**Remote control toy robot**

**Who and why**
- For children from six, sold online by a toy brand. Buyers judge it by the pictures, then by whether it arrives whole and still works after a month.
- Most returns in this range are broken limbs, crushed boxes and dead batteries.

**What it does**
- Stands 320 mm tall, with head, arms and legs.
- Drives both ways and turns on the spot on hard indoor floors, at 0.15 m/s or more, without falling over.
- Has a walking act in which legs and arms swing in step.
- Head and arms are posed by hand. A raised arm stays level.
- Reacts to a hand 100 mm in front of its chest, makes sounds and lights its eyes.
- Obeys a remote from 5 m, with at least 18 commands, one key each.

**Limits**
- Playing time 0.5 h per charge at 4 W. It charges from a USB port, with the lead supplied.
- Robot, remote and lead fit our standard box: 385 wide, 350 high, 123 deep outside.
- The set weighs no more than 1 kg without the box.
- A 10 N push on any hand or foot breaks nothing.
- The packed box survives courier drops from 0.8 m.
- All batteries can be changed with a screwdriver, and only with a tool.
- EN 71-1 and EN IEC 62115.

**Volume and cost**
- 100,000 sets a year.
- Shop price about €49, so no more than €14 leaving the factory.

**Maker**
- A toy factory with its own toolroom, plastics moulding, painting, printing and hand assembly. Its regular suppliers cover metal pressing and casting, wire and turned parts, rubber, textiles, foam, motors, electronics and packaging.

## Design

**What the brief loads**

I budget 770 g for the set, 610 g of it the robot, so about 6 N stands on the floor. Half an hour at 4 W needs 2 Wh. The hard case is the child: 10 N on a hand or foot, in any direction, with the motors on or off.

The box sets the plan. The robot is about 265 mm wide over the arms and 110 mm deep at the feet. That leaves 120 mm of box width beside it, enough for a remote 89 mm wide, and 13 mm of depth for card and tray.

**A biped that needn't balance**

True walking needs a driven hip, knee and ankle on each side: six servos and a balance sensor, which €14 won't carry. One motor in the body could drive both feet, but then the robot can't turn on the spot.

I put one motor and one wheel in each foot. Together they glide, opposed they turn the robot, and pulsed in turn they should push the legs past each other. Two motors drive everything that isn't posed by hand.

Each foot has a free roller 60 mm ahead of the axle and another 21.5 mm behind. The rear one stands 1 mm off the floor, so the tyres keep the weight. It takes over once the robot has rocked back 2.7°.

**Gearing the feet**

A 130-size motor gives 0.8 mN m at 9,000 rpm. Four spur stages make 30/10 × (30/11)² × 29/11 = 58.8 : 1. The 26 mm wheel then turns at 153 rpm, or 0.21 m/s. At 90% per stage it has 31 mN m, a push of 2.4 N. I estimate 2.7 N on each tyre, which slips at about 2.2 N with a friction of 0.8, so a stronger motor would gain little. A worm would save stages, but at 40% efficiency it would leave 1.4 N.

A stalled motor's 2.6 mN m becomes 0.1 N m at the axle, or 13.8 N on a tooth. That is 13.8 / (3.2 × 0.5 × 0.3) = 29 MPa, which acetal and nylon stand for the half second before the controller cuts the motor. One cluster gear serves three times in each foot. The gear case is symmetric about its line of shafts, so one mould serves left and right.

**Legs and arms in step**

The hip is at 156 mm and the ankle at 43. A link parallel to the leg, also 113 mm between centres, keeps the sole level. A stride of ±10° moves each foot 113 × sin 10° = 20 mm either way.

Motors in the shoulders would cost two more gearboxes. Instead a pin in each thigh, 11 mm from the hip axis, works one fork of an acetal rocker in the pelvis. The rocker makes the legs move oppositely. It tilts 8.8°, and its rods lift 3.1 mm on 12 mm cranks, so the arms swing about 15°.

A spring centres the rocker: 8 N at 12.5 mm, or 100 N mm. One raised arm weighs on its shoulder with 45 N mm, which puts 45 / 12 × 20 = 75 N mm on the rocker. A spring fitted at 4.4 N would hold only 55, so the hips would shift about 2° and the arm sag about 3°. The stronger one asks 0.4 N at each foot as it leaves the middle and 0.8 N at full stride, where the spring is squeezed 1.9 mm further, still within one wheel's grip. The price is that it can't turn an idle motor back, so the feet come square only while the wheels run.

**When a child forces it**

A plain friction shoulder would be cheaper, but it slackens with wear. I use a toothed clutch with 12 positions. Its spring presses with 14 N, and 19 N on the crests, so it slips at roughly 0.2 N m, an estimate to be tested. The arm's own weight needs about 45 N mm. At 17° of swing the hub meets a rib of the back shell, which keeps most of the clutch's torque out of rod and rocker.

If both legs are pushed the same way, the rocker can't move. The 2 mm thigh pins then bend: 45 N × 22² × 40.5 / (3 × 206,000 × 0.785) = 1.8 mm, close to what full hip travel asks. That is 45 × 11 / 113 = 4.4 N at the foot. The rest of a 10 N push goes into the slots that end the stride. The pins are 42CrMo4 at 48 HRC, because they see up to 1,320 MPa and yield at about 1,450; repeated bending is to be tested. Hip and ankle pins are hardened too, but at least 3 mm thick.

Neck, elbows and wrist are moulded journals with a squeezed rubber ring and moulded stops.

**Shells for 100,000 a year**

Polystyrene is cheaper but cracks in a courier's drop. Blow moulding gives hollow limbs but no screw posts or bearings. I choose injection-moulded ABS with 2 mm walls, split into halves that part on their seam. Every post, rib and half bearing then points along the mould's opening, so the moulds need no slides. That shape rule serves the cost. Lips 1.2 mm high align most seams, and the robot's outer screws enter from behind or from the inner side of the legs.

Acetal makes the linkage, wheels and most gears, where plastic runs on steel or plastic. Nylon makes the motor pinion and axle gear, which are pressed on steel and run against acetal. The tyres are TPE. Pins and axles are formed from wire or bought.

**Power, ears and remote**

Three AAA rechargeable cells would hold enough energy, but they weigh about 36 g and are 44.5 mm long. One lithium polymer cell of 40 × 25 × 8 mm weighs about 16 g and holds 3.7 V × 0.8 Ah = 3.0 Wh. It lies on foam behind a cover in the back. Charging works only with the main switch off.

Radio would free the remote from line of sight, but needs a radio module at each end. An infrared receiver in the chest hears the remote and also the echo of two emitters beside it, so it senses the hand too. Black tubes keep the emitters' direct light out of it.

The remote has 20 keys in one silicone mat and runs on two AA cells, not on button cells that a child could swallow. The hatch screws are captive: their 2.2 mm thread can't fall back through a 1.8 mm hole.

**Wires through moving hips**

Each motor's pair runs from the main board through a pinching slot at the waist, then through the hip plate 7 mm below the hip axis. A full stride moves it there by only 7 × sin 10° = 1.2 mm. It goes on down thigh and shin, with slack at the ankle. The arms have no wires.

**Putting it together, opening it again**

Gearboxes are built first, then each leg in its open inner halves, where the pins are in view. Arms close round their clutch units. The main and sensor boards go into the chest, the power board into the back. The front halves of waist and pelvis join the chest; legs, arms and head are laid in from behind, the leads are plugged, and pelvis back and back shell close everything. The cell has its own plug behind its cover, so a worn one is changed without opening the robot.

**Check against the brief**

- **Height:** met, 320 mm.
- **Box:** met, 265 + 89 = 354 of 385 mm wide, 320 of 350 high, 110 of 123 deep. The lead fits above the remote.
- **Mass:** met. The pieces add up to an estimated 860 g, over my 770 g budget but under 1 kg. If the excess is all in the robot, 7 N stands on the floor, not 6.
- **Speed:** met by calculation, 0.21 m/s either way for 0.15, at rated torque.
- **Turning on the spot:** to be tested. A sudden start can first push the legs to the ends of their stride; the tyres' scrub there has to be worked out.
- **Not falling over:** to be tested. I expect 6 to 8 mm of lash at the head. A sudden reversal has to be worked out first.
- **Walking act:** not shown. The linkage gives it, but moves are timed, as the hips have no sensor. One wheel's push against the centring spring is also likely to slew the robot instead of moving the legs: that takes 0.4 × 114 = 46 N mm, and the floor resists with only about 0.3 × 0.6 × 60 + 0.8 × 5.4 × 2 = 19, as the toe rollers are of slippery acetal. It needs toes that bear more weight and grip sideways, or a much lighter spring and another hold for the raised arm.
- **Raised arm:** met at nominal sizes. The clutch holds it, and the 75 N mm that one raised arm puts on the rocker stay below the spring's 100. A spring 0.45 mm short would use up the difference, so it must be bought by its load.
- **Playing time:** to be tested. The cell's rating gives 3.7 × 0.8 / 4 = 0.74 h, but at 4 / 3.7 = 1.1 A it yields less than its rating, and less still with age. That leaves a third for both losses, where a cell of 0.6 Ah, at 0.55 h, would leave a tenth. The supplier has to confirm 0.8 Ah in this size before the mould of the back is cut, because a larger cell could alter it.
- **Commands:** met, 20 keys for 18.
- **Remote at 5 m and hand at 100 mm:** to be tested. The receiver looks forward only, so the remote is weakest from behind. If it fails there, the back needs a second receiver.
- **Posing by hand:** the joints are drawn, their hold isn't shown. The rubber rings' friction has to be worked out against the forearm's weight.
- **Sound, eyes and USB charging:** to be tested. The boards are drawn without most of their components, which must be added first.
- **10 N push, box drops, a month's use, EN 71-1:** to be tested. The shoulder has to be worked out for 10 N sideways on the claw, 1.5 N m that the clutch doesn't limit; the tray isn't drawn yet.
- **Battery access:** met, by captive screws. The rest of EN IEC 62115 is to be tested.
- **€14:** not costed, nor is the labour for 100,000 sets planned; both must precede the moulds. Two motors, shared gears and moulds without slides serve it. More than sixty moulded shapes work against it.

design.py (build123d, millimetres) builds the pieces and their assembly, and ends with product, the parts list, where each made piece names the folder of its shop programs. Its other words: bodies: what moves as one, the first standing still; joins: how the copies of a body hold; joints: a tree, each at 0 in the pose drawn; holds_by: the pair that keeps a setting, or hand, or load; flexible: thin and springy; stops: copies that meet at the end of a range; loops: pins that close a linkage; couples: gears, screws, belts and cables; followers: pushed along until they touch; rolls: how it runs on the floor; springs: their two ends; cables: drawn only; order: each copy with the way it comes from, and how far; show: about six seconds of the product at work; set: formed after fitting; along: threaded on before the wire is fixed; beside: lies by the product; window: a spring in windows of both bodies; in_place: wound, tied or threaded where it sits; yearly: how many are made in a year; spec: the ratings, loads, sizes and flows of such a product; drives: what moves each axis; tools: tool points with their payload. Part 1 of 4:

FILE: design.py
"""G-MAN a gliding, shuffling toy robot with gesture sensors and an infrared remote.

Every half shell is drawn as it lies in its mould: parting face on XY, crown toward +Z. Shells of one
link share that link's origin. Trunk and legs keep their heights above the floor as Y.
"""
from functools import cache
from math import acos, atan2, copysign, cos, degrees, dist, hypot, pi, radians, sin, sqrt, tan

from build123d import *


# ---------------------------------------------------------------- axes
NECK_Z, NECK_TURN = 262, 30
SHOULDER_X, SHOULDER_Z, SHOULDER_TILT, ARM_LIFT, ARM_SWING = 49, 251, 15, 90, 17
ELBOW_X, ELBOW_Z, ELBOW_TILT, ELBOW_BEND, ELBOW_RANGE = 98, 207.5, 5, 12, 60
WRIST_TURN = 90
HIP_Z, ANKLE_Z, STRIDE = 156, 43, 10
LEG_X, FOOT_X = 46, 52  # seams of leg and foot
WHEEL_X, WHEEL_Y, WHEEL_D = 57, 10, 26

# ---------------------------------------------------------------- moulding and fastening
WALL, RIB, DRAFT, CORE_DRAFT, PLAY, LIP, CORNER = 2, 1.4, 1, 0.6, 0.15, 1.2, 2
SCREW = dict(d=2.6, head=4.9, high=2.15, pilot=2.08, post=5.2, clear=2.9, well=5.6)
SMALL = dict(d=2.2, head=4.2, high=1.8, pilot=1.76, post=4.2, clear=2.4, well=4.8)
SPIGOT, WELL_FLOOR, PILOT_FLOOR, LUG, PILOT_DEEP, COUNTERSINK = 1, 1.8, 1.4, 1.6, 8, 4.2
PIN_D, SHAFT_D, RUN = 3, 2, 0.16  # RUN: least play of a moulded bore on a steel pin
SNUG, SNUG_STUD = 0.08, 0.12  # play in the joints that hold the body upright, on a steel pin and on a moulded stud
TIGHT, LEAD = 0.03, 0.4  # interference in ABS; lead-in
COVE, THIN_COVE, ROOT = 1, 0.6, 0.3  # radii of inside corners: between walls, between walls of 1.2, at the foot of a rib or flange
SHUT_OFF = 4  # lean of a notch's sides, where the mould's halves shut on each other
GATE_NOTCH = (0.7, 5)  # room for a gate's vestige beside a hatch: deep, wide
SOCKET_PLAY, LOOSE_SOCKET_PLAY = 0.2, 0.5  # of a screw post in its well; where pins locate the two halves
PIN_DRAFT, PILOT_DRAFT, PILOT_MOST = 0.2, 0.5, 10  # of the core pins for bores and for screw posts; the deepest of these, in diameters
CAPTIVE = dict(length=12, thread=4.6, neck=1.6, hole=1.8, boss=(3.8, 1))  # hatch screws: the thread is wider than the cover's hole, as EN IEC 62115 asks
WASHER_SCREW = (10, 7.5)  # length, washer
INLAY_SUNK, INLAY_PROUD, PEG_D = 0.7, 0.6, 2.4
JOURNAL_D, RING_CORD, RING_BORE, ELBOW_RING_BORE = 14.2, 1.5, 12, 6  # friction rings: greased at neck and wrist, dry at the elbows
FLANGE_D, FLANGE_T, WRIST_LUG = 21, 2, 2.4
TACT_HIGH, SWITCH_THROW = 5, 2  # 6 x 6 x 5 tact switch; slide switch

# Rows of a skin: station, the two edges on the seam, crown of the first half, crown of the second, fullness (0 round, 1 square).
# ---------------------------------------------------------------- head
HEAD = [(262.4, -10, 10, 15, 10, 0.1), (265.5, -17, 17, 21, 17, 0.1), (270, -21.7, 21.7, 24.5, 21.5, 0.15), (278, -24.3, 24.3, 26.5, 24.5, 0.2),
        (290, -25.4, 25.4, 27, 26.5, 0.2), (303, -24.4, 24.4, 25.5, 25.5, 0.15), (310, -21.3, 21.3, 22, 22.5, 0.1), (315.5, -16, 16, 16.5, 17, 0.05),
        (318.6, -8, 8, 8.5, 8.5, 0)]
VISOR = [(9, 273.5), (16.5, 275), (19.7, 281), (20.4, 293), (17, 300), (8, 300.7)]
CHIN = [(5.2, 264.4), (3.8, 271.8)]
CREST = [(3.2, 310), (5.5, 321)]
BROW_RIB = [(5.2, 311), (12.5, 319), (8, 320)]
EAR_Z, EAR_D, EAR_IN, EAR_STEP, EAR_OUT, EAR_NOTCHES = 292, 20, 18.6, 27.5, 33.5, 10
HEAD_SCREWS, HEAD_LEVEL = [(-7, 307), (7, 307)], 6
EYE_BOARD, EYE_Z, EYE_Y, EYE_SCREW_X = (28, 16, 1.2), 289, 9, 10
NECK_FLAT, NECK_BORE, NECK_STOP_W = 6.6, 8.4, 5.4

# ---------------------------------------------------------------- torso and waist
TORSO = [(178, -29.4, 29.4, 21.5, 21.5, 0.45), (183, -31, 31, 23, 23, 0.42), (190, -37, 37, 26.3, 26.3, 0.36), (198, -42.3, 42.3, 29.6, 29.6, 0.32),
         (207, -45.4, 45.4, 32.3, 32.3, 0.3), (216, -47, 47, 34, 34, 0.3), (224, -50.6, 50.6, 34.8, 34.5, 0.3), (232, -55.4, 55.4, 34.8, 34, 0.32),
         (244, -58.5, 58.5, 33.3, 32.5, 0.36), (257, -58, 58, 29.5, 29, 0.42), (267, -55, 55, 24.5, 24, 0.46), (275, -50, 50, 18, 18, 0.46)]
TORSO_TOP = [(13, NECK_Z), (20, 264.6), (25, 270.3), (43.2, 272.6)]
GATE_X = 54.2  # a flat for the gate on the torso's widest corner, under the shoulder cap
BIB = [(5, 183), (13.4, 185.8), (20.4, 192), (24, 201), (35, 209), (49, 219)]
BACK_BIB = [(19, 183), (23, 189), (26.5, 201), (35, 209), (49, 219)]
NAPE = [(24.6, 269.4), (33, 270), (30.5, 273), (26.4, 274)]
SHIELD = [(2.5, 193.6), (7, 195.6), (11.4, 200.8), (16, 210.5), (18.6, 221), (18.4, 226.2), (8.4, 228.6)]
TRIM = [(7.6, 235), (19, 229.8), (30.5, 247), (41, 249.5), (39.8, 267.8), (32, 267.8), (16, 238), (9.8, 239)]
COLLAR = [(7, 242.3), (11.5, 245.5), (20.8, 261.6), (18.4, 262.2), (14, 255.5), (6, 251.6)]
GORGET = [(5.6, 253), (12.6, 256.4), (15.4, 260)]
TRIM_PEGS, COLLAR_PEGS = [(35.5, 255), (19, 236)], [(-6, 247), (6, 247)]
SENSOR_Z, SENSOR_PITCH, SENSOR_D, RECEIVER_D, SENSOR_FACE = 222.5, 12, 8, 9.2, 35.3
RECEIVER, RECEIVER_LENS, RECEIVER_LEADS = (5, 6.95, 2.8), (4, 2.8), (2.54, 6)  # TSOP382: body; lens, from its top; leads' pitch, from the lens
RECEIVER_ROOM = (7.6, 11.4, 10.7)  # behind the middle opening
BUTTON_Z, BUTTON_D, EMBLEM_Z = 201.5, 12.6, 233.5
EMBLEM = [(4.4, -3.7), (5.7, 3.7)]
BUTTON_SEAT, BUTTON_TOP, EMBLEM_SEAT, EMBLEM_TOP, KEY_TRAVEL = 26, 33.6, 31, 37, 0.25
KEY_LASH = 0.5  # between a key's stem and its switch, so that no tolerance holds the switch down
SENSOR_BOARD, SENSOR_BOARD_Z, SENSOR_BOARD_Y, SENSOR_SCREWS = (38, 46, 1.2, 7), 217, 19.5, [(-14.5, 211), (14.5, 211)]
MAIN_BOARD, MAIN_Z, MAIN_Y, MAIN_SCREWS = (58, 38, 1.6), 228, 12, [(-25, 214), (25, 214), (-25, 243), (25, 243)]
POWER_BOARD, POWER_Z, POWER_BOARD_Z, POWER_Y, POWER_SCREWS = (38, 26, 1.2, 7.6), 194, 201.2, 19.2, [(15.6, 198.2), (-15.6, 198.2)]
SWITCH_X, SOCKET_AT, LAMP_AT, RECESS, RECESS_Y = 5.5, (-5.5, 192.5), (-5.5, 198.3), (22, 12), 25
MAIN_SOCKETS = {"left motor": (-17, -14.6), "right motor": (-3.6, -14.6), "supply": (9.8, -14.6), "speaker": (-16, 14.6), "eyes": (-4, 14.6),
                "sensors": (10, 14.6)}
POWER_SOCKETS, SENSOR_SOCKET, EYE_SOCKET, REMOTE_WIRE = {"cell": (12, 8), "supply": (-14, 8)}, (0, 19), (0, -4), (59.2, 1)
PACK, PACK_Z, PACK_Y = (62, 60.4), 231, 37
CELL, CELL_Z, BAY, COVER, COVER_SCREW_X = (40, 25, 8), 245.4, (42, 26, 10.8), (56, 28, 1.6), 24.2
CELL_PAD = (34, 20, 2)  # one on each face of the cell, squeezed 30%
LEAD_WAY, LEAD_WAY_Z, LEAD_HOLE_X = (40, 10.2, 5.8), 239.6, 15.6  # for the cell's lead and its connector
CELL_SOCKET, CELL_PLUG, CELL_PLUG_OUT = (10, 9.6, 5.4), (6.85, 7.8, 4.5), 2  # JST PH, 3 ways: plus, minus, thermistor
SPEAKER_D, SPEAKER_T, SPEAKER_Z, SPEAKER_Y, SPEAKER_SCREW_X = 27, 5, 217, 32.5, 19.5
NECK_SCREWS, WAIST_SCREWS = [(-33.5, 263), (33.5, 263)], [(-41.5, 228), (41.5, 228)]
WAIST_Z, WAIST_GAP, WAIST_WAY = (179.7, 222), WALL + 0.2, (21.8, 14.3)
WAIST_DOOR, CHEST_DOOR, HIP_DOOR = 41.8, (66.4, 34), (18, 13.8)  # openings of waist and pelvis: width at the roof, height
TENON_X, TENON_L, TENON_HIGH = (22.4, 24.4), 5.5, 9  # they steady the waist in the pelvis
WIRE_SLOT, WIRE_SLOT_Z = (2.4, 5, 3), 176  # two, that pinch the motor leads between the belt screws
WAIST_WINDOW = [(11.8, 187.6), (19.6, 195.4), (21, 202), (31, 210), (34, 225)]
FLANK_RIBS = [[(27.5, 198.5), (46, 203), (48, 206.5), (29, 202)], [(24, 191), (41, 195.5), (43, 199), (25.6, 194.8)]]
FLANK_KNOB, FLANK_KNOB_D = ((34.5, 197.5), (42, 192.7)), 8

# ---------------------------------------------------------------- pelvis and the walking linkage
PELVIS = [(133, -37, 37, 11, 11, 0.6), (141, -38, 38, 16.2, 16.2, 0.65), (150, -38, 38, 19.6, 19.6, 0.7), (162, -38, 38, 21, 21, 0.7),
          (169, -35.5, 35.5, 21, 21, 0.65), (174, -30.5, 30.5, 20.6, 20.6, 0.55), (181, -28.6, 28.6, 19.8, 19.8, 0.5)]
PELVIS_X, BELT_Z, BELT_PROUD = 32.3, (174, 179.5), 0.6
PELVIS_EDGE = [(4, 135), (9, 137), (12, 140.3), (PELVIS_X, 141.5), (PELVIS_X, BELT_Z[1])]
APRON = [(3.6, 138.6), (9.2, 142.4), (16, 156), (26, 171.8)]
KEEL = [(2, 140.4), (2.5, 157.4), (18.6, 170.4)]
BUCKLE, JEWEL = [(4.2, 163.6), (12.6, 169.6), (6.6, 174.6)], [(3.2, 166.4), (7, 169.6), (3.8, 172.2)]
BELT_SCREWS, CROTCH_SCREW = [(-9.5, 174), (9.5, 174)], (0, 143)
HIP_PLATE, HIP_PLATE_X, HIP_PLATE_T, HIP_PIN_L, HIP_PIN_BELLY = (30, 23), 27.7, 2.4, 104, 4
WIRE_R, WIRE_NOTCH, PLUG_WINDOW = 7, 3.8, (6.8, 5.4)  # the motor lead's way under the hip pin; the window passes its JST PH plug
LINK_Y, LINK_X, LINK_T, LINK_W, LINK_BOW, PIVOT_D = 10, 35.2, 3.6, 4.6, 6.3, 5
DRIVE_Y, DRIVE_PIN_D, DRIVE_PIN_X, DRIVE_PIN_L, DRIVE_SEAT = -11, 2, 10.5, 44, 3
FORK_X, ROCKER_T, ROCKER_PIVOT_D, ROCKER_HUB = 12.5, 3.6, 7.4, (2.4, 16.4)
ROD_FOOT, ROD_KNEES, ROD_T, ROD_W, ROD_EYE_L, ROD_GUIDE = (20, 165), [(16, 183), (30, 226)], 3, 4.6, 5.6, (18, 0.4)
CENTRING = dict(wire=0.8, outer=7, active_coils=4, free_length=11.8, fitted_length=10)  # 4.4 N/mm, 8 N as fitted
CENTRING_Y, CENTRING_Z, CAGE_END, CAGE_RAMP, CAGE_SLOT, TAIL_T, TAIL_FINGER = -14.6, 168.5, 2, 1.4, 4.8, 2.8, (3.4, 2)

# ---------------------------------------------------------------- shoulder: X runs out along its axis from the torso's face
CAP = [(0.7, -22, 22.5, 19.5, 19.5, 0.3), (3.2, -27.5, 25, 23, 23, 0.3), (12, -30.4, 26.6, 26, 26, 0.28), (20, -29.8, 26.8, 26.6, 26.6, 0.26),
       (28, -27.5, 25.5, 26.3, 26.3, 0.25), (35, -24.2, 23.1, 25, 25, 0.22), (41, -20.5, 19.8, 23, 23, 0.2), (50, -12, 12, 16.5, 16.5, 0.15),
       (55.5, -3, 4.5, 8, 8, 0.1)]
CAP_CREST = [(4.5, 10, 28.8, 8, 8, 0.7), (11, 10, 31.4, 9.2, 9.2, 0.7), (18, 10, 32.8, 10, 10, 0.7), (25, 9, 32.9, 10.5, 10.5, 0.7),
             (32, 7.5, 31.6, 10.4, 10.4, 0.7), (39, 4, 28.4, 9.9, 9.9, 0.7), (45, 0, 23.6, 9, 9, 0.7), (50.8, -4, 16.4, 7.5, 7.5, 0.7)]
CAP_EDGE = [(12, -36), (17, -28), (22.8, -20), (32.6, -9.8), (46, -1), (60, 6.5)]
CAP_SCREWS = [(9, -20), (15, 16.5)]
BALL_AT, BALL_D, ARM_LINE = (30.4, -12.8), 35, ((33, -8), (50.3, -42))
ARM_TUBE = [(3, 13), (9, 13.2), (14, 11.6), (19, 9.3), (25, 8.2), (31, 8.3), (37, 8.4)]
DRUM_D, DRUM_W, TRUNNION_D, TRUNNION_L, ELBOW_LUG = 21, 22.6, 8.1, 4.8, (11, 15, 4.4)
ARM_SCREW, SLEEVE_L = (43.5, -28.6), 32
HUB_D, HUB_IN, HUB_OUT, HUB_FLANGE_AT, CRANK_AT, CRANK_R, CRANK_BALL_D = 15, -12.6, 10, -4.3, -10.5, 12, 4.2
CLUTCH_TEETH, CLUTCH_LIFT, CLUTCH_T, CLUTCH_LUG, SPINDLE_D = 12, 1.1, 2.6, (20, 3), 5.6
CLUTCH = dict(wire=1, outer=10, active_coils=3, free_length=12, fitted_length=9)
CLUTCH_SPRING_AT = HUB_OUT + CLUTCH_LIFT + CLUTCH_T + 0.03
SEAT_AT = CLUTCH_SPRING_AT + CLUTCH["fitted_length"]
SEAT_D, SEAT_T, SEAT_NECK, SEAT_SKIRT = 10.6, 1.4, 1.85, 1.5
SEAT_END = SEAT_AT + SEAT_T + SEAT_NECK
BEARING_RIB = (SEAT_AT + SEAT_T + PLAY, SEAT_END - PLAY)  # its two flanks, in the upper arm

# ---------------------------------------------------------------- forearms: origin at the elbow, the hand toward -Y
CUFF_END, MUZZLE_END = -66, -65
CLAW_ARM = [(-57, 25), (-45, 25.8), (-27, 26.2), (-12, 24.8), (-2, 22.4), (4, 19), (7, 14.5)]
CUFF = [(CUFF_END, 23), (-64.3, 26.6), (-60, 28.5), (-55.7, 26.8), (-53.6, 23.5)]
GUN_ARM = [(MUZZLE_END, 22), (-62, 23.8), (-54, 25.2), (-38, 26), (-17, 25.4), (-3, 22.6), (4, 19.2), (7, 14.5)]
STUD_AT, STUD_D, STUD_OUT = -25.5, 14, 31.7
TRIDENT = [(0, -60.4), (7.6, -56.2), (15.6, -36.2), (8.6, -32.4), (7.8, -26), (9.4, -23.4), (7.4, -14), (5.2, -16), (4.5, -36), (2.4, -49.5)]
ARM_PANEL = [(12, -55), (18, -50), (18.4, -24), (15.6, -10), (10.4, -5)]
MUZZLE_BAND = (-62.6, -52.6)
FOREARM_SCREWS, FOREARM_LEVEL = [(-8, -24), (8, -44)], 14
PALM = [(-18.8, -66.3), (-19.4, -84), (-6, -89.5), (-0.8, -79), (7, -73.7), (15.5, -72), (16, -66.3)]
FINGER = [(-17.6, -80), (-15.6, -94), (-10, -101.8), (0.5, -107), (10.7, -108), (13.8, -102.6), (11, -98), (3.2, -99), (-5, -90.8), (-8, -80)]
THUMB = [(4.5, -71), (13.5, -81), (9, -88.5), (11.6, -92.7), (18.5, -93.8), (24.2, -82.4), (15, -67.3), (6, -67.3)]
PALM_T, FINGER_T, THUMB_T, KNUCKLE = 12.5, 10.2, 7.5, (-12, -78)
PALM_PLATE, THUMB_PIVOT = [(-17.3, -83.1), (-9.6, -86.3), (-3.6, -67.8), (-17, -67.8)], (14.4, -76.4)
FINGER_JOINTS = [((-16.5, -96), (-4, -89)), ((-1.5, -108), (3.5, -97))]
DRUMS, BARRELS, BARREL_D, BARREL_CIRCLE, BARREL_END, FLUTES = [(39.6, 15), (33, 25.5)], 5, 6.8, 22, 34, 10

# ---------------------------------------------------------------- legs: X runs toward the heel; the first crown is the outer one
THIGH = [(111, -17.4, 17.4, 12.5, 17, 0.55), (115, -20, 20, 15.4, 19.8, 0.46), (122, -21.8, 21.8, 17.8, 23.8, 0.38), (133, -22.6, 22.6, 18.8, 25, 0.36),
         (145, -22.2, 22.2, 17.5, 25, 0.36), (156, -20.6, 20.6, 14.3, 25, 0.38), (164, -16.8, 16.8, 10, 24, 0.4), (168.5, -12, 12, 6.2, 22, 0.4),
         (171, -6, 6, 3.6, 19, 0.4)]
THIGH_FACE, THIGH_LEDGE = 13, (137.6, 134)
KNEE = [(81, -15.4, 15.4, 8.5, 13.6, 0.9), (102, -15.4, 15.4, 8.5, 13.6, 0.9), (118, -15.4, 15.4, 8.5, 13.6, 0.9)]
INSERT = [(7, 119), (12.5, 134), (17, 153), (15.6, 159), (10.5, 164.5)]
INSERT_PEGS = [(0, 130), (0, 147)]
SHIN = [(26, -29.5, 27, 36.4, 23.4, 0.35), (43, -33, 30, 39, 25.5, 0.35), (55, -31.8, 29.3, 37.9, 25.2, 0.35), (66, -28.8, 27.2, 33.8, 24.4, 0.35),
        (83, -22.8, 22, 24.8, 22.7, 0.42), (96, -18.8, 18.8, 18.3, 21, 0.55), (107, -18.4, 18.4, 15.4, 19.2, 0.6)]
KNEE_RIM, SHIN_TOP = [(100.5, -19.2, 19.2, 17.6, 20.9, 0.62), (104, -20, 20, 17.4, 21, 0.62), (109, -20.2, 20.2, 16.9, 20.7, 0.62)], 107.3
SHIN_EDGE = [(-45, 43), (-34, 42), (-13, 31), (12, 31), (40, 38.5)]
# Sections of the guard: height, then its corners from the seam outward, for the outer and the inner half.
INSTEP = [(34, [(-42.6, 13), (-38.4, 23), (-25, 32)], [(-42.6, 3), (-38.4, 13.4), (-24, 23)]),
          (60.5, [(-31.6, 11.4), (-28.2, 16), (-20, 22)], [(-31.6, 2), (-29.6, 6), (-20, 13)])]
KNEE_Z, KNEE_D, KNEE_IN, KNEE_OUT = 105, 21, (16.4, 20.4), (22, 30)
THIGH_SCREWS, KNEE_SCREW, SHIN_SCREWS, SHIN_LEVEL = [(-10.5, 141.5), (-4, 122)], (-4, 88), [(-13, 64), (19, 55)], 18
KNEE_THROAT = 4.6  # where the hole for the knee's screw well opens to the tongue's end
FOOT = [(1.5, -60, 39, 38, 34.5, 0.5), (5, -63.8, 41.6, 41.2, 37.4, 0.5), (11, -66, 43, 42.4, 38.5, 0.5), (19, -64.5, 42.6, 41.2, 37.6, 0.5),
        (26, -61, 41.5, 39, 35.8, 0.52), (32, -56.4, 40.4, 34.6, 32, 0.54), (36.6, -51, 39, 28.4, 26.4, 0.56), (39.4, -46, 37.6, 22.4, 21, 0.6)]
FOOT_MOUTH = [(z, -43.4, 33.2, 33.3, 31.9, 0.48) for z in (24, 42, 60)]
TOE_CREASE, TOE_BEVEL = [(22, 0), (26.4, 15), (28.6, 30), (29, 45)], [(-68.5, 14), (-62, 4.8), (-40, 1)]
TOE_CAP = [(13.4, 0), (24, 0), (28.6, 17.5), (14.4, 18.5)]
ANKLE_D, ANKLE_IN, ANKLE_OUT, ANKLE_PIN_L, ANKLE_FLOOR = 27, (33.4, 32), (42, 40.5), 78, 1.9
FOOT_SCREWS, FOOT_LEVEL = [(-54.5, 18), (33, 24)], 10
ROLLER_D, ROLLER_W, ROLLER_X, ROLLER_PIN_L = 11, 9.6, 45.5, 20
TYRE_WINDOW, ROLLER_WINDOW = 22.5, 11.9  # in the sole
ROLLERS = [(-50, 5.5), (31.5, 6.5)]  # the heel's roller stands clear of the floor, so that the tyre bears; it catches a rock backward

# ---------------------------------------------------------------- foot drive (X runs from the axle to the motor, Z outboard)
MODULE, SHIFT, BACKLASH = 0.5, 0.3, 0.08
MOTOR_TEETH, WHEEL_TEETH, PINION_TEETH, AXLE_TEETH = 10, 30, 11, 29
RATIO = WHEEL_TEETH / MOTOR_TEETH * (WHEEL_TEETH / PINION_TEETH) ** 2 * AXLE_TEETH / PINION_TEETH
SHAFTS = [MODULE / 2 * (AXLE_TEETH + PINION_TEETH + k * (WHEEL_TEETH + PINION_TEETH)) for k in range(3)]
MOTOR_AT = SHAFTS[-1] + MODULE / 2 * (WHEEL_TEETH + MOTOR_TEETH)
PINION_W, GEAR_W, GEAR_STEP, GEAR_FLOOR = 3.6, 2.2, 3.1, 0.6
CASE_X, CASE_SLOPE, CASE_R, CASE_WALL, CASE_ROOM, LID_T, CRADLE_L = 34, 9, 9.5, 1.2, 15.3, 1.6, 11
CASE_SCREW_AT, CASE_LUGS = 47.5, (-13, 56)
MOTOR_D, MOTOR_FLATS, MOTOR_L, MOTOR_RIM = 20, 15, 25, 1
AXLE_X, AXLE_L, AXLE_COLLAR, TYRE_W, RIM_D, AXLE_GEAR_W, WHEEL_HUB_L = 32, 26, (3.8, 1), 8, 21, 3.2, 5
SHAFT_SLOT = 0.4  # the lid's two further seats are so much longer than wide
THRUST_RING = (6.4, 8.8)  # on the lid, inside and outside: the axle gear runs on it, and its gate lies free within
SHAFT_L, SHAFT_TOP, SHAFT_FLOAT = 18, CASE_ROOM + 0.4, 0.6  # the float takes the pins' tolerance of length

# ---------------------------------------------------------------- remote: it lies face up
REMOTE, REMOTE_R, REMOTE_SEAM, REMOTE_AT = (145, 89, 25.5), 7, 17, (10, -295)
REMOTE_FACET = [(32, -46), (73, -46), (64.5, -38.8), (36, -38.8)]
PANEL, PANEL_T, MAT_T, KEY_HIGH = (110, 59.5), 1.6, 1.2, 1
KEY_WEB, PILL_D, PILL_T = (0.8, 0.3), 3, 0.5  # width and thickness of the web round each key; its contact
CLUSTER = (31.8, 9.5)
ARROW_KEY, SIDE_KEY = [(7.6, 7), (12.3, 11.6), (11.8, 15)], [(8, -4.3), (13.6, -9.8), (18, -5.8), (18, 5.8), (13.6, 9.8), (8, 4.3)]
MIDDLE_KEYS = [[(10.4, 11), (10.4, 14.5), (7.4, 20)], [(0, -1.2), (9.3, 3), (9.3, 8.8)], [(6.8, -15.4), (10, -11), (10, -8.6)]]
SMALL_KEY, VOLUME_KEY_AT, KEY_ROW_Y, KEY_PITCH = (15, 6.8), (27.5, -12), -21.7, 18.3
REMOTE_BOARD, REMOTE_BOARD_Y, REMOTE_BOARD_Z = (124, 70, 1.2), 3, 20.1
REMOTE_SCREWS, REMOTE_PEGS = [(x, y) for x in (-65, 65) for y in (-37, 37)], [(x, y) for x in (-58.8, 58.8) for y in (-10, 22)]
REMOTE_FEET, REMOTE_FOOT = [(x, y) for x in (-54, 54) for y in (-37, 37)], 2.2
AA, AA_Y, AA_BAY, DOOR, DOOR_SCREW_X = (14.3, 50.3), -21, (107.4, 15.4), (124, 20, 1.6), 57.4
AA_Z, AA_ROOF = DOOR[2] + AA[0] / 2 + 0.25, DOOR[2] + AA[0] + 0.5
USB_A_GRIP, USB_B_GRIP, USB_RELIEF = (24, 15, 7.5), (18, 10, 6), 6
CONTACT_W, CONTACT_T, CONTACT_SLOT, CONTACT_TAB = 11, 0.3, 1, (2.8, 4.5)


# ================================================================ shapes that the pieces are built from
def both(points):
    """A symmetric outline from its right half, given from bottom to top."""
    return [*points, *[(-x, y) for x, y in reversed(points) if x]]


def flipped(points):
    return [(-x, y) for x, y in reversed(points)]


def oblong(width, height, x=0, y=0):
    return [(x + a * width / 2, y + b * height / 2) for a, b in ((-1, -1), (1, -1), (1, 1), (-1, 1))]


def polar(r, angle, x=0, y=0):
    return x + r * cos(radians(angle)), y + r * sin(radians(angle))


def grown(points, by):
    """The counter-clockwise polygon with each side moved outward."""
    out = []
    for p, q, r in zip([points[-1], *points], points, [*points[1:], points[0]]):
        a, b = ((Vector(*t) - Vector(*s)).normalized() for s, t in ((p, q), (q, r)))
        out.append((q[0] + by * (a.Y + b.Y) / (1 + a.dot(b)), q[1] - by * (a.X + b.X) / (1 + a.dot(b))))
    return out


def outline(points, z, radius=0):
    """A closed polygon at height z, its corners rounded as far as its sides allow."""
    if not radius:
        return Wire.make_polygon([(x, y, z) for x, y in points])
    corners, arcs = [Vector(x, y, z) for x, y in points], []
    for p, q, r in zip([corners[-1], *corners], corners, [*corners[1:], corners[0]]):
        a, b = (p - q).normalized(), (r - q).normalized()
        run = min(radius / tan(acos(a.dot(b)) / 2), 0.42 * (p - q).length, 0.42 * (r - q).length)
        arcs.append(Edge.make_tangent_arc(q + a * run, -a, q + b * run))
    return Wire([e for arc, after in zip(arcs, [*arcs[1:], arcs[0]]) for e in (arc, Edge.make_line(arc @ 1, after @ 0))])


def prism(points, z0, z1, draft=0, radius=0):
    """The outline at z0, carried to z1; a positive draft narrows it on the way."""
    if not draft:
        return Solid.extrude(Face(outline(points, z0, radius)), (0, 0, z1 - z0))
    return Solid.make_loft([outline(points, z0, radius), outline(grown(points, -abs(z1 - z0) * tan(radians(draft))), z1, radius)], ruled=True)


def block(x0, x1, y0, y1, z0, z1, draft=0):
    return prism(oblong(abs(x1 - x0), abs(y1 - y0), (x0 + x1) / 2, (y0 + y1) / 2), z0, z1, draft)


def peg(at, d, z0, z1, draft=0):
    """A round peg of diameter d at z0; a positive draft narrows it toward z1."""
    place, end = Plane((*at, z0), z_dir=(0, 0, z1 - z0)), d - 2 * abs(z1 - z0) * tan(radians(draft))
    return Solid.make_cone(d / 2, end / 2, abs(z1 - z0), place) if draft else Solid.make_cylinder(d / 2, abs(z1 - z0), place)


def along(p, q):
    """The place on the seam at p whose X points to q."""
    return Pos(*p) * Rot(0, 0, degrees(atan2(q[1] - p[1], q[0] - p[0])))


def lying(p, q, steps):
    """Half of a turned shape on the seam, its axis from p toward q; steps: (distance from p, diameter). Its shoulders get draft."""
    half, lean = [[steps[0][0], 0], *[[s, d / 2] for s, d in steps], [steps[-1][0], 0]], tan(radians(1.5 * DRAFT))
    for a, b in [(a, b) for a, b in zip(half, half[1:]) if a[0] == b[0]]:
        max(a, b, key=lambda point: point[1])[0] += (b[1] - a[1]) * lean
    return along(p, q) * Solid.revolve(Face(outline(half, 0)), 180, Axis.X)


def barrel(x0, x1, d, radius):
    """Half of a cylinder that lies on the seam along X, its rims rounded."""
    half = lying((0, 0), (1, 0), [(x0, d), (x1, d)])
    return half.fillet(radius, half.edges().filter_by(GeomType.CIRCLE)) if radius else half


def notch(p, q, d):
    """The seat for a journal of diameter d that lies on the seam; it runs straight on through the lip."""
    r, low = d / 2, -LIP - 1
    edges = [Edge.make_three_point_arc((0, -r, 0), (0, 0, r), (0, r, 0)), *Wire.make_polygon([(0, r, 0), (0, r, low), (0, -r, low), (0, -r, 0)],
                                                                                             close=False).edges()]
    return along(p, q) * Solid.extrude(Face(Wire(edges)), (dist(p, q), 0, 0))


def oval(length, d):
    r = d / 2
    return Wire([Edge.make_line((0, -r), (length, -r)), Edge.make_three_point_arc((length, -r), (length + r, 0), (length, r)),
                 Edge.make_line((length, r), (0, r)), Edge.make_three_point_arc((0, r), (-r, 0), (0, -r))])


def slot(p, q, d, z0, z1):
    return along(p, q) * Pos(0, 0, z0) * Solid.extrude(Face(oval(dist(p, q), d)), (0, 0, z1 - z0))


def doorway(x, width, y0, y1, high):
    """A notch in a wall that runs along X, of that width at its roof; its sides lean for the mould's shut-off."""
    low = -3
    rise, through, middle = high - low, abs(y1 - y0), (y0 + y1) / 2
    return Solid.make_loft([outline(oblong(width + 2 * rise * tan(radians(SHUT_OFF)), through, x, middle), low),
                            outline(oblong(width, through - 2 * rise * tan(radians(DRAFT)), x, middle), high)], ruled=True)


def crosswise(points, x0, x1):
    """An outline of (y, z), carried along X."""
    return Solid.extrude(Face(Wire.make_polygon([(x0, y, z) for y, z in points])), (x1 - x0, 0, 0))


def turned(points):
    """A full turn about Z of an outline of (radius, z)."""
    return Solid.revolve(Face(Wire.make_polygon([(r, 0, z) for r, z in points])), 360, Axis.Z)


def bore(at, d, mouth, end, lead=LEAD, before=1):
    """A pin's bore, of diameter d at its end, with a lead-in at its mouth."""
    way, wide = copysign(1, end - mouth), d / 2 + abs(end - mouth) * tan(radians(PIN_DRAFT))
    return Pos(*at) * turned([(0, mouth - way * before), (wide + lead, mouth - way * before), (wide + lead, mouth), (wide, mouth + way * lead), (d / 2, end),
                              (0, end)])


def long_bore(at, d, longer, mouth, end, lead=LEAD):
    """A pin's bore from above, drawn out along X."""
    wide = d + 2 * (mouth - end) * tan(radians(PIN_DRAFT))
    sections = ((d, end), (wide, mouth - lead), (wide + 4 * lead, mouth + lead))
    return Solid.make_loft([Pos(at[0] - longer / 2, at[1], z) * oval(longer, w) for w, z in sections], ruled=True)


def eyelet(at, d, z0, z1, lead=LEAD):
    """A straight bore with a lead-in at each end."""
    return Pos(*at) * turned([(0, z0), (d / 2 + lead, z0), (d / 2, z0 + lead), (d / 2, z1 - lead), (d / 2 + lead, z1), (0, z1)])


def smooth(rows, count=300):
    """Many rows on curves that pass through the given ones without overshooting them."""
    steps = [hypot(b[0] - a[0], max(abs(v - u) for u, v in zip(a[1:5], b[1:5]))) for a, b in zip(rows, rows[1:])]
    rates = [[(v - u) / h for u, v in zip(a, b)] for a, b, h in zip(rows, rows[1:], steps)]
    slopes = [rates[0], *([2 * p * q / (p + q) if p * q > 0 else 0 for p, q in zip(a, b)] for a, b in zip(rates, rates[1:])), rates[-1]]
    out = []
    for i in range(count + 1):
        s, k = i * sum(steps) / count, 0
        while k < len(steps) - 1 and s > steps[k]:
            s, k = s - steps[k], k + 1
        t, h = s / steps[k], steps[k]
        out.append([(1 + 2 * t) * (1 - t) ** 2 * a + t * (1 - t) ** 2 * h * p + t * t * (3 - 2 * t) * b + t * t * (t - 1) * h * q
                    for a, b, p, q in zip(rows[k], rows[k + 1], slopes[k], slopes[k + 1])])
    return out


def arch(station, lo, hi, crown, full, lean, across):
    """One section of a half skin: an arch from lo to hi that leaves the seam with draft."""
    poles = [(a + (c - a) * full, b + (d - b) * full) for a, b, c, d in ((1, 0, 1, 0), (1, 0.45, 1, 1), (0.77, 0.9, 1, 1.02), (0.3, 1.17, 0.95, 1.02))]
    rise = crown * 64 / (7 * poles[1][1] + 21 * poles[2][1] + 35 * poles[3][1])
    half = [(a * ((hi - lo) / 2 - b * rise * tan(radians(1.5 * DRAFT))), b * rise) for a, b in poles]
    points = [((lo + hi) / 2 + a, station + lean * z, z) for a, z in [*[(-a, z) for a, z in half], *reversed(half)]]
    return Edge.make_bezier(*[(y, x, z) if across else (x, y, z) for x, y, z in points])


def skin(rows, inset, first=True, across=False):
    """Half of a sculpted body, lofted along Y (across: along X) and shrunk all round by inset; its end faces have draft."""
    fine, count, arches = smooth(rows), min(2 * len(rows) + 1, 19), []
    start, end = rows[0][0], rows[-1][0]
    for i in range(count):
        row = fine[round(i * (len(fine) - 1) / (count - 1))]
        share = (row[0] - start) / (end - start)
        station = row[0] + inset * (1 - 2 * share)
        near = [(r, copysign(sqrt(inset ** 2 - (r[0] - station) ** 2), inset)) for r in fine if abs(r[0] - station) < abs(inset)] or [(row, 0)]
        if inset < 0 and i in (0, count - 1):
            near = [(row, inset / 2)]
        inward, outward = (min, max) if inset > 0 else (max, min)
        lo, hi = outward(r[1] + t for r, t in near), inward(r[2] - t for r, t in near)
        crown = inward(r[3 if first else 4] - t for r, t in near)
        arches.append(arch(station, lo, hi, crown, row[5], (1 - 2 * share) * tan(radians(DRAFT)), across))
    top = Shell.make_loft([Wire([a]) for a in arches]).face()
    edges = top.edges().sort_by(lambda e: (e @ 0.5).Z)
    chords = [Edge.make_line(e @ 0, e @ 1) for e in edges[2:]]
    solid = Solid(Shell([top, Face(Wire([*edges[:2], *chords])), *[Face(Wire([e, c])) for e, c in zip(edges[2:], chords)]]))
    return solid.fix()


def spun(rows):
    """Rows of a round skin from (station, radius)."""
    return [(s, -r, r, r, r, 0) for s, r in rows]


def footprint(solid):
    """The face on which a half skin lies on the seam."""
    edges = [e for f in solid.faces() if f.geom_type == GeomType.PLANE and abs(f.center().Z) < 1e-4 for e in f.edges()]
    return Face(Wire([e for e in edges if edges.count(e) == 1]))


def shell(form, first, outer=None, room=None):
    """A half shell of even wall from form(inset, first). The first half has a rebate round its rim, the second the lip that enters it."""
    room = room or form(WALL, first)
    hollow = (outer or form(0, first)).cut(room)
    if first:
        return hollow.cut(Solid.extrude(footprint(form(WALL / 2, first)), (0, 0, LIP + 0.2)))
    rim = Face(footprint(form(WALL / 2 + 0.08, first)).outer_wire(), [footprint(room).outer_wire()])
    return hollow.fuse(Solid.extrude(rim, (0, 0, -LIP)), glue=True)


def inside(form, first, *features):
    """Posts and ribs, ended in the middle of the wall that they grow from."""
    beyond = block(-400, 400, -400, 400, 0, 100).cut(form(WALL / 2 - 0.15, first))
    return [s for feature in features for s in feature.cut(beyond).solids()]


def post(at, level=0, size=SCREW, spigot=SPIGOT):
    """A screw post that ends at level, and goes on into its well's socket; it is cored down to the wall, so that the skin doesn't sink."""
    mouth = level - spigot
    return peg(at, size["post"], mouth, 50, -CORE_DRAFT).cut(peg(at, size["pilot"] + 0.1, mouth, mouth + PILOT_MOST * size["pilot"], PILOT_DRAFT))


def pilot(at, z, size=SCREW, deep=PILOT_DEEP):
    return peg(at, size["pilot"], z, z + deep, CORE_DRAFT)


def well(at, level=0, size=SCREW):
    """The tube in which a screw's head sinks, reaching to the post at level in the other half."""
    return peg(at, size["well"] + 2.6, -level, 50, -CORE_DRAFT)


def well_bore(at, level=0, size=SCREW, spigot=SPIGOT, play=SOCKET_PLAY):
    seat, r = spigot + WELL_FLOOR - level, size["well"] / 2
    socket = [((size["post"] + play) / 2, -level - 1), ((size["post"] + play) / 2, spigot - level)] if spigot else []
    return Pos(*at) * turned([(0, -level - 1), *socket, (size["clear"] / 2, spigot - level if spigot else -level - 1), (size["clear"] / 2, seat), (r, seat),
                              (r + 60 * tan(radians(CORE_DRAFT)), seat + 60), (0, seat + 60)])


def hatch_pilot(at, face):
    """For a captive screw whose head is flush with face: room for the cover's boss and the neck, then the pilot."""
    (boss_d, boss_l), neck = CAPTIVE["boss"], CAPTIVE["length"] - CAPTIVE["thread"]
    step, floor, r = face - COVER[2] - boss_l - 0.2, face - CAPTIVE["length"] - 0.6, SMALL["clear"] / 2 + 0.1
    return Pos(*at) * turned([(0, face), (boss_d / 2 + PLAY, face), (boss_d / 2 + PLAY, step), (r + 0.05, step), (r, face - neck + LEAD),
                              (SMALL["pilot"] / 2, face - neck), (SMALL["pilot"] / 2 - 0.02, floor), (0, floor)])


def hatch_post(at, face):
    return peg(at, CAPTIVE["boss"][0] + 2.2, face - CAPTIVE["length"] - 1.6, face - 1, -CORE_DRAFT)


def gate_notches(size, y, face):
    """A notch at each end of a hatch's recess: the hatch's gate lies free in it either way round, and a nail lifts the hatch there."""
    deep, wide = GATE_NOTCH
    return prism(oblong(size[0] + 2 * (PLAY + deep), wide, 0, y), face - size[2], face + 1, 0, THIN_COVE)


def relief(points, surface, z0=4, radius=0):
    """What the outline cuts out of a skin, from z0 upward."""
    return prism(points, z0, 48, DRAFT, radius) & surface


def embossed(points, rows, high, bevel=1.2):
    """A raised panel on a skin, its sides sloping out to it."""
    sides = [(Vector(*p), Vector(*q), 1 + int(dist(p, q) / 9)) for p, q in zip(points, [*points[1:], points[0]])]
    top = [tuple(p + (q - p) * k / count)[:2] for p, q, count in sides for k in range(count)]
    foot, raised = grown(top, bevel), skin(rows, -high)
    rings = [[(x, y, max(p.Z for p, _ in body.find_intersection_points(Axis((x, y, 0), (0, 0, 1)))) + more) for x, y in ring]
             for ring, body, more in ((foot, skin(rows, 0), -0.3), (top, raised, 0.25))]
    low, high = min(z for *_, z in rings[0]) - 1, max(z for *_, z in rings[1]) + 9
    return Solid.make_loft([outline(grown(foot, 0.15), low), *map(Wire.make_polygon, rings), outline(grown(top, -0.3), high)], ruled=True) & raised


def inlay(points, rows, pegs, z0, radius=0):
    """A coloured plate that lies in a pocket of a skin, with the pegs that locate it."""
    plate = relief(grown(points, -0.1), skin(rows, -INLAY_PROUD), z0, radius).cut(skin(rows, INLAY_SUNK - 0.03))
    return plate.fuse(*[(peg(at, PEG_D, z0, 48) & skin(rows, 0)).cut(skin(rows, WALL + 0.9)) for at in pegs])


def inlay_pocket(points, rows, pegs, z0, radius=0):
    return [prism(grown(points, 0.1), z0, 48, -0.2, radius).cut(skin(rows, INLAY_SUNK)), *[peg(at, PEG_D + 0.1, z0, 48) for at in pegs]]


def other_hand(part):
    with BuildPart() as mirrored:
        add(part)
        mirror(about=Plane.YZ, mode=Mode.REPLACE)
    return mirrored.part


def edges_at(part, z):
    """The edges that lie at that height."""
    return part.edges().filter_by(lambda e: all(abs((e @ t).Z - z) < 1e-3 for t in (0, 0.3, 1)))


def coved(room, radius):
    """The room inside a moulding, rounded where its roof meets its walls."""
    return room.fillet(radius, room.faces().sort_by(Axis.Z)[-1].edges())


def journal(p, q):
    """Half of the neck's or the wrist's journal, from the face at p: a groove for the friction ring, then the flange that a wall traps."""
    past = WALL + 0.6
    return lying(p, q, [(-0.8, JOURNAL_D), (0.3, JOURNAL_D), (0.3, RING_BORE), (past, RING_BORE), (past, FLANGE_D), (past + FLANGE_T, FLANGE_D)])


# ================================================================ head
def head_form(inset, first):
    return skin(HEAD, inset, first)


def head_half(first):
    """Helmet with crest and the neck journal, which the torso traps."""
    with BuildPart() as outer:
        add(head_form(0, first))
        add(relief(both(CREST), skin(HEAD, -1.2, first), 0))
        add([relief(rib, skin(HEAD, -1, first), 0) for rib in (BROW_RIB, flipped(BROW_RIB))])
        if first:
            add(embossed(both(CHIN), HEAD, 0.7, 0.6))
    with BuildPart() as head:
        add(shell(head_form, first, outer.part))
        add(journal((0, HEAD[0][0]), (0, 0)))
        add([notch((0, NECK_Z + 4), (0, NECK_Z - 8), NECK_BORE), notch((-40, EAR_Z), (40, EAR_Z), EAR_D + 0.5)], mode=Mode.SUBTRACT)
    return head.part


@cache
def make_head_front():
    with BuildPart() as head:
        add(head_half(True))
        add(inside(head_form, True, *[post(at, HEAD_LEVEL) for at in HEAD_SCREWS]))
        add(prism(both(VISOR), 8, 40, DRAFT, 4), mode=Mode.SUBTRACT)
    return head.part


@cache
def make_head_back():
    with BuildPart() as head:
        add(head_half(False))
        add(block(-12, 12, NECK_Z - 6, NECK_Z - 1, NECK_FLAT, 12), mode=Mode.SUBTRACT)  # the flat that ends the head's turn
        ear_stops = [block(s * (EAR_IN - 0.1), s * (EAR_IN - 0.1 - RIB), EAR_Z - 6, EAR_Z + 6, 0, 30, -CORE_DRAFT) for s in (1, -1)]
        ear_stops += [block(s * (EAR_IN + 1.5), s * EAR_OUT, EAR_Z - 2, EAR_Z + 2, EAR_D / 2 + 0.3, 30, -CORE_DRAFT) for s in (1, -1)]
        add(inside(head_form, False, *[well(at, HEAD_LEVEL) for at in HEAD_SCREWS], *ear_stops,
                   *[post((s * EYE_SCREW_X, EYE_Z), EYE_Y, SMALL, 0) for s in (1, -1)]))
        add([well_bore(at, HEAD_LEVEL) for at in HEAD_SCREWS], mode=Mode.SUBTRACT)
    return head.part


@cache
def make_visor():
    with BuildPart() as visor:
        add(relief(both([(13, VISOR[0][1] - 1.3), (13, VISOR[-1][1] + 1.3)]), skin(HEAD, WALL + 0.04), 8, 1))  # the flanges that are glued
        add(relief(grown(both(VISOR), -0.15), skin(HEAD, 0.3), EAR_D / 2 + 3.2, 4))
        add(skin(HEAD, WALL + 1.2), mode=Mode.SUBTRACT)
    return visor.part


@cache
def make_ear():
    r, high, step = EAR_D / 2, EAR_OUT - EAR_IN, EAR_STEP - EAR_IN
    with BuildPart() as ear:
        add(turned([(r - 1.6, 0), (r + 1.1, 0), (r + 1.1, 1.4), (r + 0.1, 1.4), (r - 0.1, step - 0.4), (r - 0.7, step), (r - 0.8, high - 3),
                    (r - 2.6, high), (4.5, high), (4, high - 0.6), (0, high - 0.6), (0, high - 2.2), (r - 3.8, high - 2.2), (r - 2.4, high - 4),
                    (r - 2.3, step - 0.6), (r - 1.75, step - 1.4)]))
        with PolarLocations(0, EAR_NOTCHES):
            add(block(r - 2.2, r + 1, -0.8, 0.8, high - 2.6, high + 1, -3), mode=Mode.SUBTRACT)
    return ear.part


# ================================================================ torso
SHOULDER = Pos(SHOULDER_X, SHOULDER_Z) * Rot(0, 0, SHOULDER_TILT)  # on the seam of the torso


def shoulder_point(out, up=0):
    return tuple((SHOULDER * Pos(out, up)).position)[:2]


@cache
def torso_form(inset, first):
    edge = [(shoulder_point(0, -90)), shoulder_point(0, 22.4), *reversed(TORSO_TOP[:-1])]
    return skin(TORSO, inset, first) & prism(grown(both(edge), -inset), 0, 45, DRAFT)


def torso_half(first, outer, room=None):
    """The shell with its neck and shoulder bearings, cut away over the flanks. In the back, a rib across each flange's groove ends the hub's swing."""
    edge = BIB if first else BACK_BIB
    keep = prism(both([*edge, (75, 238), (75, 290)]), -3, 50, DRAFT, 9)
    thrust = SHOULDER * block(HUB_FLANGE_AT - 0.3 - RIB, HUB_FLANGE_AT - 0.3, -12, 12, LIP + 0.3, 40, -CORE_DRAFT)
    swing_stop = SHOULDER * block(HUB_FLANGE_AT - 0.3 - RIB / 2, -0.75 * WALL, -RIB / 2, RIB / 2, HUB_D / 2 - 1, 40, -CORE_DRAFT)
    ribs = [thrust] if first else [thrust, swing_stop]
    seat = SHOULDER * notch((HUB_IN, 0), (3, 0), HUB_D + 0.3)
    with BuildPart() as half:
        add(shell(torso_form, first, outer, room))
        add(keep, mode=Mode.INTERSECT)
        add([block(s * GATE_X, s * (GATE_X + 5), BIB[-1][1], SHOULDER_Z, 0, 20, -DRAFT) for s in (1, -1)], mode=Mode.SUBTRACT)
        add(inside(torso_form, first, *ribs, *[rib.mirror(Plane.YZ) for rib in ribs]))
        add([seat, seat.mirror(Plane.YZ), notch((0, NECK_Z + 2), (0, NECK_Z - 4), JOURNAL_D + 0.3)], mode=Mode.SUBTRACT)
    return half.part


def button_outline():
    return [polar(BUTTON_D / 2, a) for a in range(0, 360, 60)]


def moved(points, x, y):
    return [(a + x, b + y) for a, b in points]


@cache
def make_chest():
    keys = [(moved(button_outline(), 0, BUTTON_Z), BUTTON_SEAT), (moved(both(EMBLEM), 0, EMBLEM_Z), EMBLEM_SEAT)]
    with BuildPart() as outer:
        add(torso_form(0, True))
        add(embossed(both(SHIELD), TORSO, 1, 1.5))
        add(embossed(both(GORGET), TORSO, 1, 0.8))
    with BuildPart() as chest:
        add(torso_half(True, outer.part))
        add(inside(torso_form, True, *[post(at, 4) for at in NECK_SCREWS], *[post(at, LUG, spigot=0) for at in WAIST_SCREWS],
                   *[post(at, MAIN_Y, SMALL, 0) for at in MAIN_SCREWS], *[post(at, SENSOR_BOARD_Y + LUG, SMALL, 0) for at in SENSOR_SCREWS],
                   *[prism(grown(key, 1.4), seat, 45, -CORE_DRAFT) for key, seat in keys]))
        add([prism(grown(key, 0.25), seat - 1, 45, CORE_DRAFT) for key, seat in keys], mode=Mode.SUBTRACT)
        add([peg((k * SENSOR_PITCH, SENSOR_Z), (SENSOR_D if k else RECEIVER_D) + 0.4, 25, 45, CORE_DRAFT) for k in (-1, 0, 1)], mode=Mode.SUBTRACT)
        for points, pegs in ((TRIM, TRIM_PEGS), (flipped(TRIM), flipped(TRIM_PEGS)), (both(COLLAR), COLLAR_PEGS)):
            add(inlay_pocket(points, TORSO, pegs, 16), mode=Mode.SUBTRACT)
    return chest.part

@cache
def make_back():
    """With the pack that holds cell and speaker, and the recess for switch and socket."""
    pack, bay_floor = oblong(*PACK, 0, PACK_Z), PACK_Y - COVER[2] - BAY[2]
    pack = [(-20, pack[0][1]), (20, pack[0][1]), (PACK[0] / 2, PACK_Z - 12), *pack[2:], (-PACK[0] / 2, PACK_Z - 12)]
    bay, recess, cover = oblong(*BAY[:2], 0, CELL_Z), oblong(*RECESS, 0, POWER_Z), oblong(*COVER[:2], 0, CELL_Z)
    lead_way, way_floor = oblong(*LEAD_WAY[:2], 0, LEAD_WAY_Z), bay_floor - LEAD_WAY[2]
    with BuildPart() as outer:
        add(torso_form(0, False))
        add(prism(pack, 20, PACK_Y, DRAFT, 4))
        add([prism(points, 0, 14, 3) for points in (NAPE, flipped(NAPE))])
    with BuildPart() as room:
        add(torso_form(WALL, False))
        add(coved(prism(grown(pack, -WALL), 20, PACK_Y - WALL, DRAFT, 2.2), COVE))
        add([prism(grown(bay, RIB), bay_floor - RIB, 45, -DRAFT, 2), prism(grown(recess, RIB), RECESS_Y - RIB, 45, -DRAFT, 2),
             prism(grown(lead_way, RIB), way_floor - RIB, bay_floor, -DRAFT, 2), prism(grown(cover, 2.5), PACK_Y - COVER[2] - WALL, 45)], mode=Mode.SUBTRACT)
        seat = peg((0, SPEAKER_Z), SPEAKER_D + 2.8, SPEAKER_Y - 2.5, 45, -DRAFT)
        seat = seat.cut(peg((0, SPEAKER_Z), SPEAKER_D + 0.3, SPEAKER_Y, 20, -DRAFT), peg((0, SPEAKER_Z), SPEAKER_D - 2, 30, 45, DRAFT))
        add([seat, *[hatch_post((s * COVER_SCREW_X, CELL_Z), PACK_Y) for s in (1, -1)],
             *[post((s * SPEAKER_SCREW_X, SPEAKER_Z + 3), SPEAKER_Y - SPEAKER_T, SMALL, 0) for s in (1, -1)]], mode=Mode.SUBTRACT)
    neck_stop = (NECK_FLAT + NECK_STOP_W / 2 * sin(radians(NECK_TURN))) / cos(radians(NECK_TURN)) + 0.05
    (guide_l, guide_play), eye_back = ROD_GUIDE, CRANK_R + ROD_EYE_L / 2  # a rib keeps each arm rod on its ball
    guide = SHOULDER * block(CRANK_AT - RIB / 2, CRANK_AT + RIB / 2, -guide_l / 2, guide_l / 2, eye_back + guide_play, 40, -CORE_DRAFT)
    with BuildPart() as back:
        add(torso_half(False, outer.part, room.part))
        add(inside(torso_form, False, *[well(at, 4) for at in NECK_SCREWS], *[well(at, -LUG) for at in WAIST_SCREWS],
                   *[post(at, POWER_Y, SMALL, 0) for at in POWER_SCREWS], guide, guide.mirror(Plane.YZ)))
        add(block(-NECK_STOP_W / 2, NECK_STOP_W / 2, NECK_Z - 4.5, NECK_Z - 1.2, neck_stop, bay_floor + 1, -CORE_DRAFT))
        add([*[well_bore(at, 4) for at in NECK_SCREWS], *[well_bore(at, -LUG, spigot=0) for at in WAIST_SCREWS]], mode=Mode.SUBTRACT)
        add([pilot(at, POWER_Y, SMALL) & torso_form(PILOT_FLOOR, False) for at in POWER_SCREWS], mode=Mode.SUBTRACT)  # room for the screws' tips
        cell_room = prism(bay, bay_floor, 45, -DRAFT, 0.8)
        add([cell_room.fillet(THIN_COVE, edges_at(cell_room, bay_floor)), prism(recess, RECESS_Y, 45, -DRAFT, 1)], mode=Mode.SUBTRACT)
        add([prism(grown(cover, PLAY), PACK_Y - COVER[2], 45, 0, 2), prism(lead_way, way_floor, bay_floor + 1, -DRAFT, 0.6)], mode=Mode.SUBTRACT)
        add([prism(oblong(1.2, LEAD_WAY[1] + 1, x, LEAD_WAY_Z), way_floor - 0.5, way_floor + 1.8) for x in (-CELL_PLUG_OUT - 0.8, CELL_SOCKET[0] + 0.8)])
        add(prism(oblong(CELL_PLUG[2] + 1.9, CELL_PLUG[1] + 0.8, LEAD_HOLE_X, LEAD_WAY_Z), way_floor - 2, way_floor + 1), mode=Mode.SUBTRACT)
        add([gate_notches(COVER, CELL_Z, PACK_Y), *[hatch_pilot((s * COVER_SCREW_X, CELL_Z), PACK_Y) for s in (1, -1)]], mode=Mode.SUBTRACT)
        openings = [oblong(5.2, 2.6, SWITCH_X, POWER_Z), oblong(8.8, 3.8, *SOCKET_AT)]
        add([*[prism(o, 22.5, 30) for o in openings], peg(LAMP_AT, 1.8, 22.5, 30)], mode=Mode.SUBTRACT)
        add([prism(oblong(length, 1.6, 0, SPEAKER_Z + 3.6 * k), 33, 40) for k, length in zip(range(-2, 3), (13, 19, 21, 19, 13))], mode=Mode.SUBTRACT)
    return back.part


@cache
def make_left_trim():
    with BuildPart() as trim:
        add(inlay(TRIM, TORSO, TRIM_PEGS, 16))
    return trim.part


def make_right_trim():
    return other_hand(make_left_trim())


@cache
def make_collar():
    with BuildPart() as collar:
        add(inlay(both(COLLAR), TORSO, COLLAR_PEGS, 16))
    return collar.part


def key(points, high, stem):
    """A hollow key on a flange, with a stem down to its switch."""
    roof = high - 1.5
    with BuildPart() as cap:
        add(prism(points, 0, high, DRAFT, 0.8))
        chamfer(cap.edges().group_by(Axis.Z)[-1], 0.5)
        add(prism(grown(points, 1.1), -1.2, 0, 0, 1))
        add(coved(prism(grown(points, -1.2), -1.2, roof, DRAFT, 0.8), THIN_COVE), mode=Mode.SUBTRACT)
        add(peg((0, 0), 2.4, KEY_LASH - stem, high - 1, -CORE_DRAFT))
        fillet(edges_at(cap, roof).sort_by_distance((0, 0, roof))[0], ROOT)
    return cap.part


def make_power_button():
    return key(button_outline(), BUTTON_TOP - BUTTON_SEAT, BUTTON_SEAT - SENSOR_BOARD_Y - TACT_HIGH)


def make_emblem_key():
    return key(both(EMBLEM), EMBLEM_TOP - EMBLEM_SEAT, EMBLEM_SEAT - SENSOR_BOARD_Y - TACT_HIGH)


@cache
def waist_form(inset):
    return skin(TORSO, WAIST_GAP + inset) & block(-60, 60, WAIST_Z[0] + inset, WAIST_Z[1] - inset, 0, 45, DRAFT)


@cache
def make_waist():
    """One of two like halves; its lugs lie under the screws of torso and pelvis."""
    (x, z), (low, high) = WAIST_SCREWS[1], WAIST_Z
    lug = [(x - 4.3, high - 1), (x + 5, high - 1), (x + 4, z + 4), (x - 4.3, z + 4)]
    with BuildPart() as waist:
        add(waist_form(0))
        add([relief(points, skin(TORSO, WAIST_GAP - 1), 0) for rib in FLANK_RIBS for points in (rib, flipped(rib))])
        reach = dist(*FLANK_KNOB)
        add([lying(*knob, [(0, FLANK_KNOB_D), (reach - 1, FLANK_KNOB_D - 0.4), (reach, FLANK_KNOB_D - 2.4)])
             for knob in (FLANK_KNOB, flipped(FLANK_KNOB)[::-1])])
        add(waist_form(WALL), mode=Mode.SUBTRACT)
        add(prism(both(WAIST_WINDOW), 0, 45, DRAFT), mode=Mode.SUBTRACT)
        add([doorway(0, WAIST_DOOR, low - 1, low + 4, WAIST_WAY[1]), doorway(0, CHEST_DOOR[0], high - 4, high + 1, CHEST_DOOR[1])], mode=Mode.SUBTRACT)
        add([prism(points, 0, LUG) for points in (lug, flipped(lug))])
        add(prism(both([(11.5, low - 9.6), (25.6, low - 6), (25.6, low + 1), (WAIST_WAY[0] + 0.3, low + 1), (WAIST_WAY[0] + 0.3, low - 0.6)]), 0, LUG))
        add([block(s * TENON_X[0], s * TENON_X[1], low - TENON_L, low + 0.8, 0, TENON_HIGH, DRAFT) for s in (1, -1)])
        add([prism(oblong(RIB, WIRE_SLOT[1], k * (WIRE_SLOT[0] + RIB), WIRE_SLOT_Z), LUG, LUG + WIRE_SLOT[2], 2 * DRAFT) for k in (-1, 0, 1)])
        add([peg(at, SCREW["clear"], 0, LUG) for at in WAIST_SCREWS + BELT_SCREWS], mode=Mode.SUBTRACT)
    return waist.part


# ================================================================ pelvis
@cache
def pelvis_form(inset, first=True):
    return skin(PELVIS, inset) & prism(grown(both(PELVIS_EDGE), -inset), 0, 30, DRAFT)


def hip_plate_outline():
    w, h = HIP_PLATE[0] / 2, HIP_PLATE[1] / 2
    return both([(w - 7, -h), (w, -h + 7), (w, h - 7), (w - 7, h)])


@cache
def belt():
    return relief(oblong(3 * PELVIS_X, BELT_Z[1] - BELT_Z[0] - 0.4, 0, sum(BELT_Z) / 2), skin(PELVIS, -BELT_PROUD), 0)
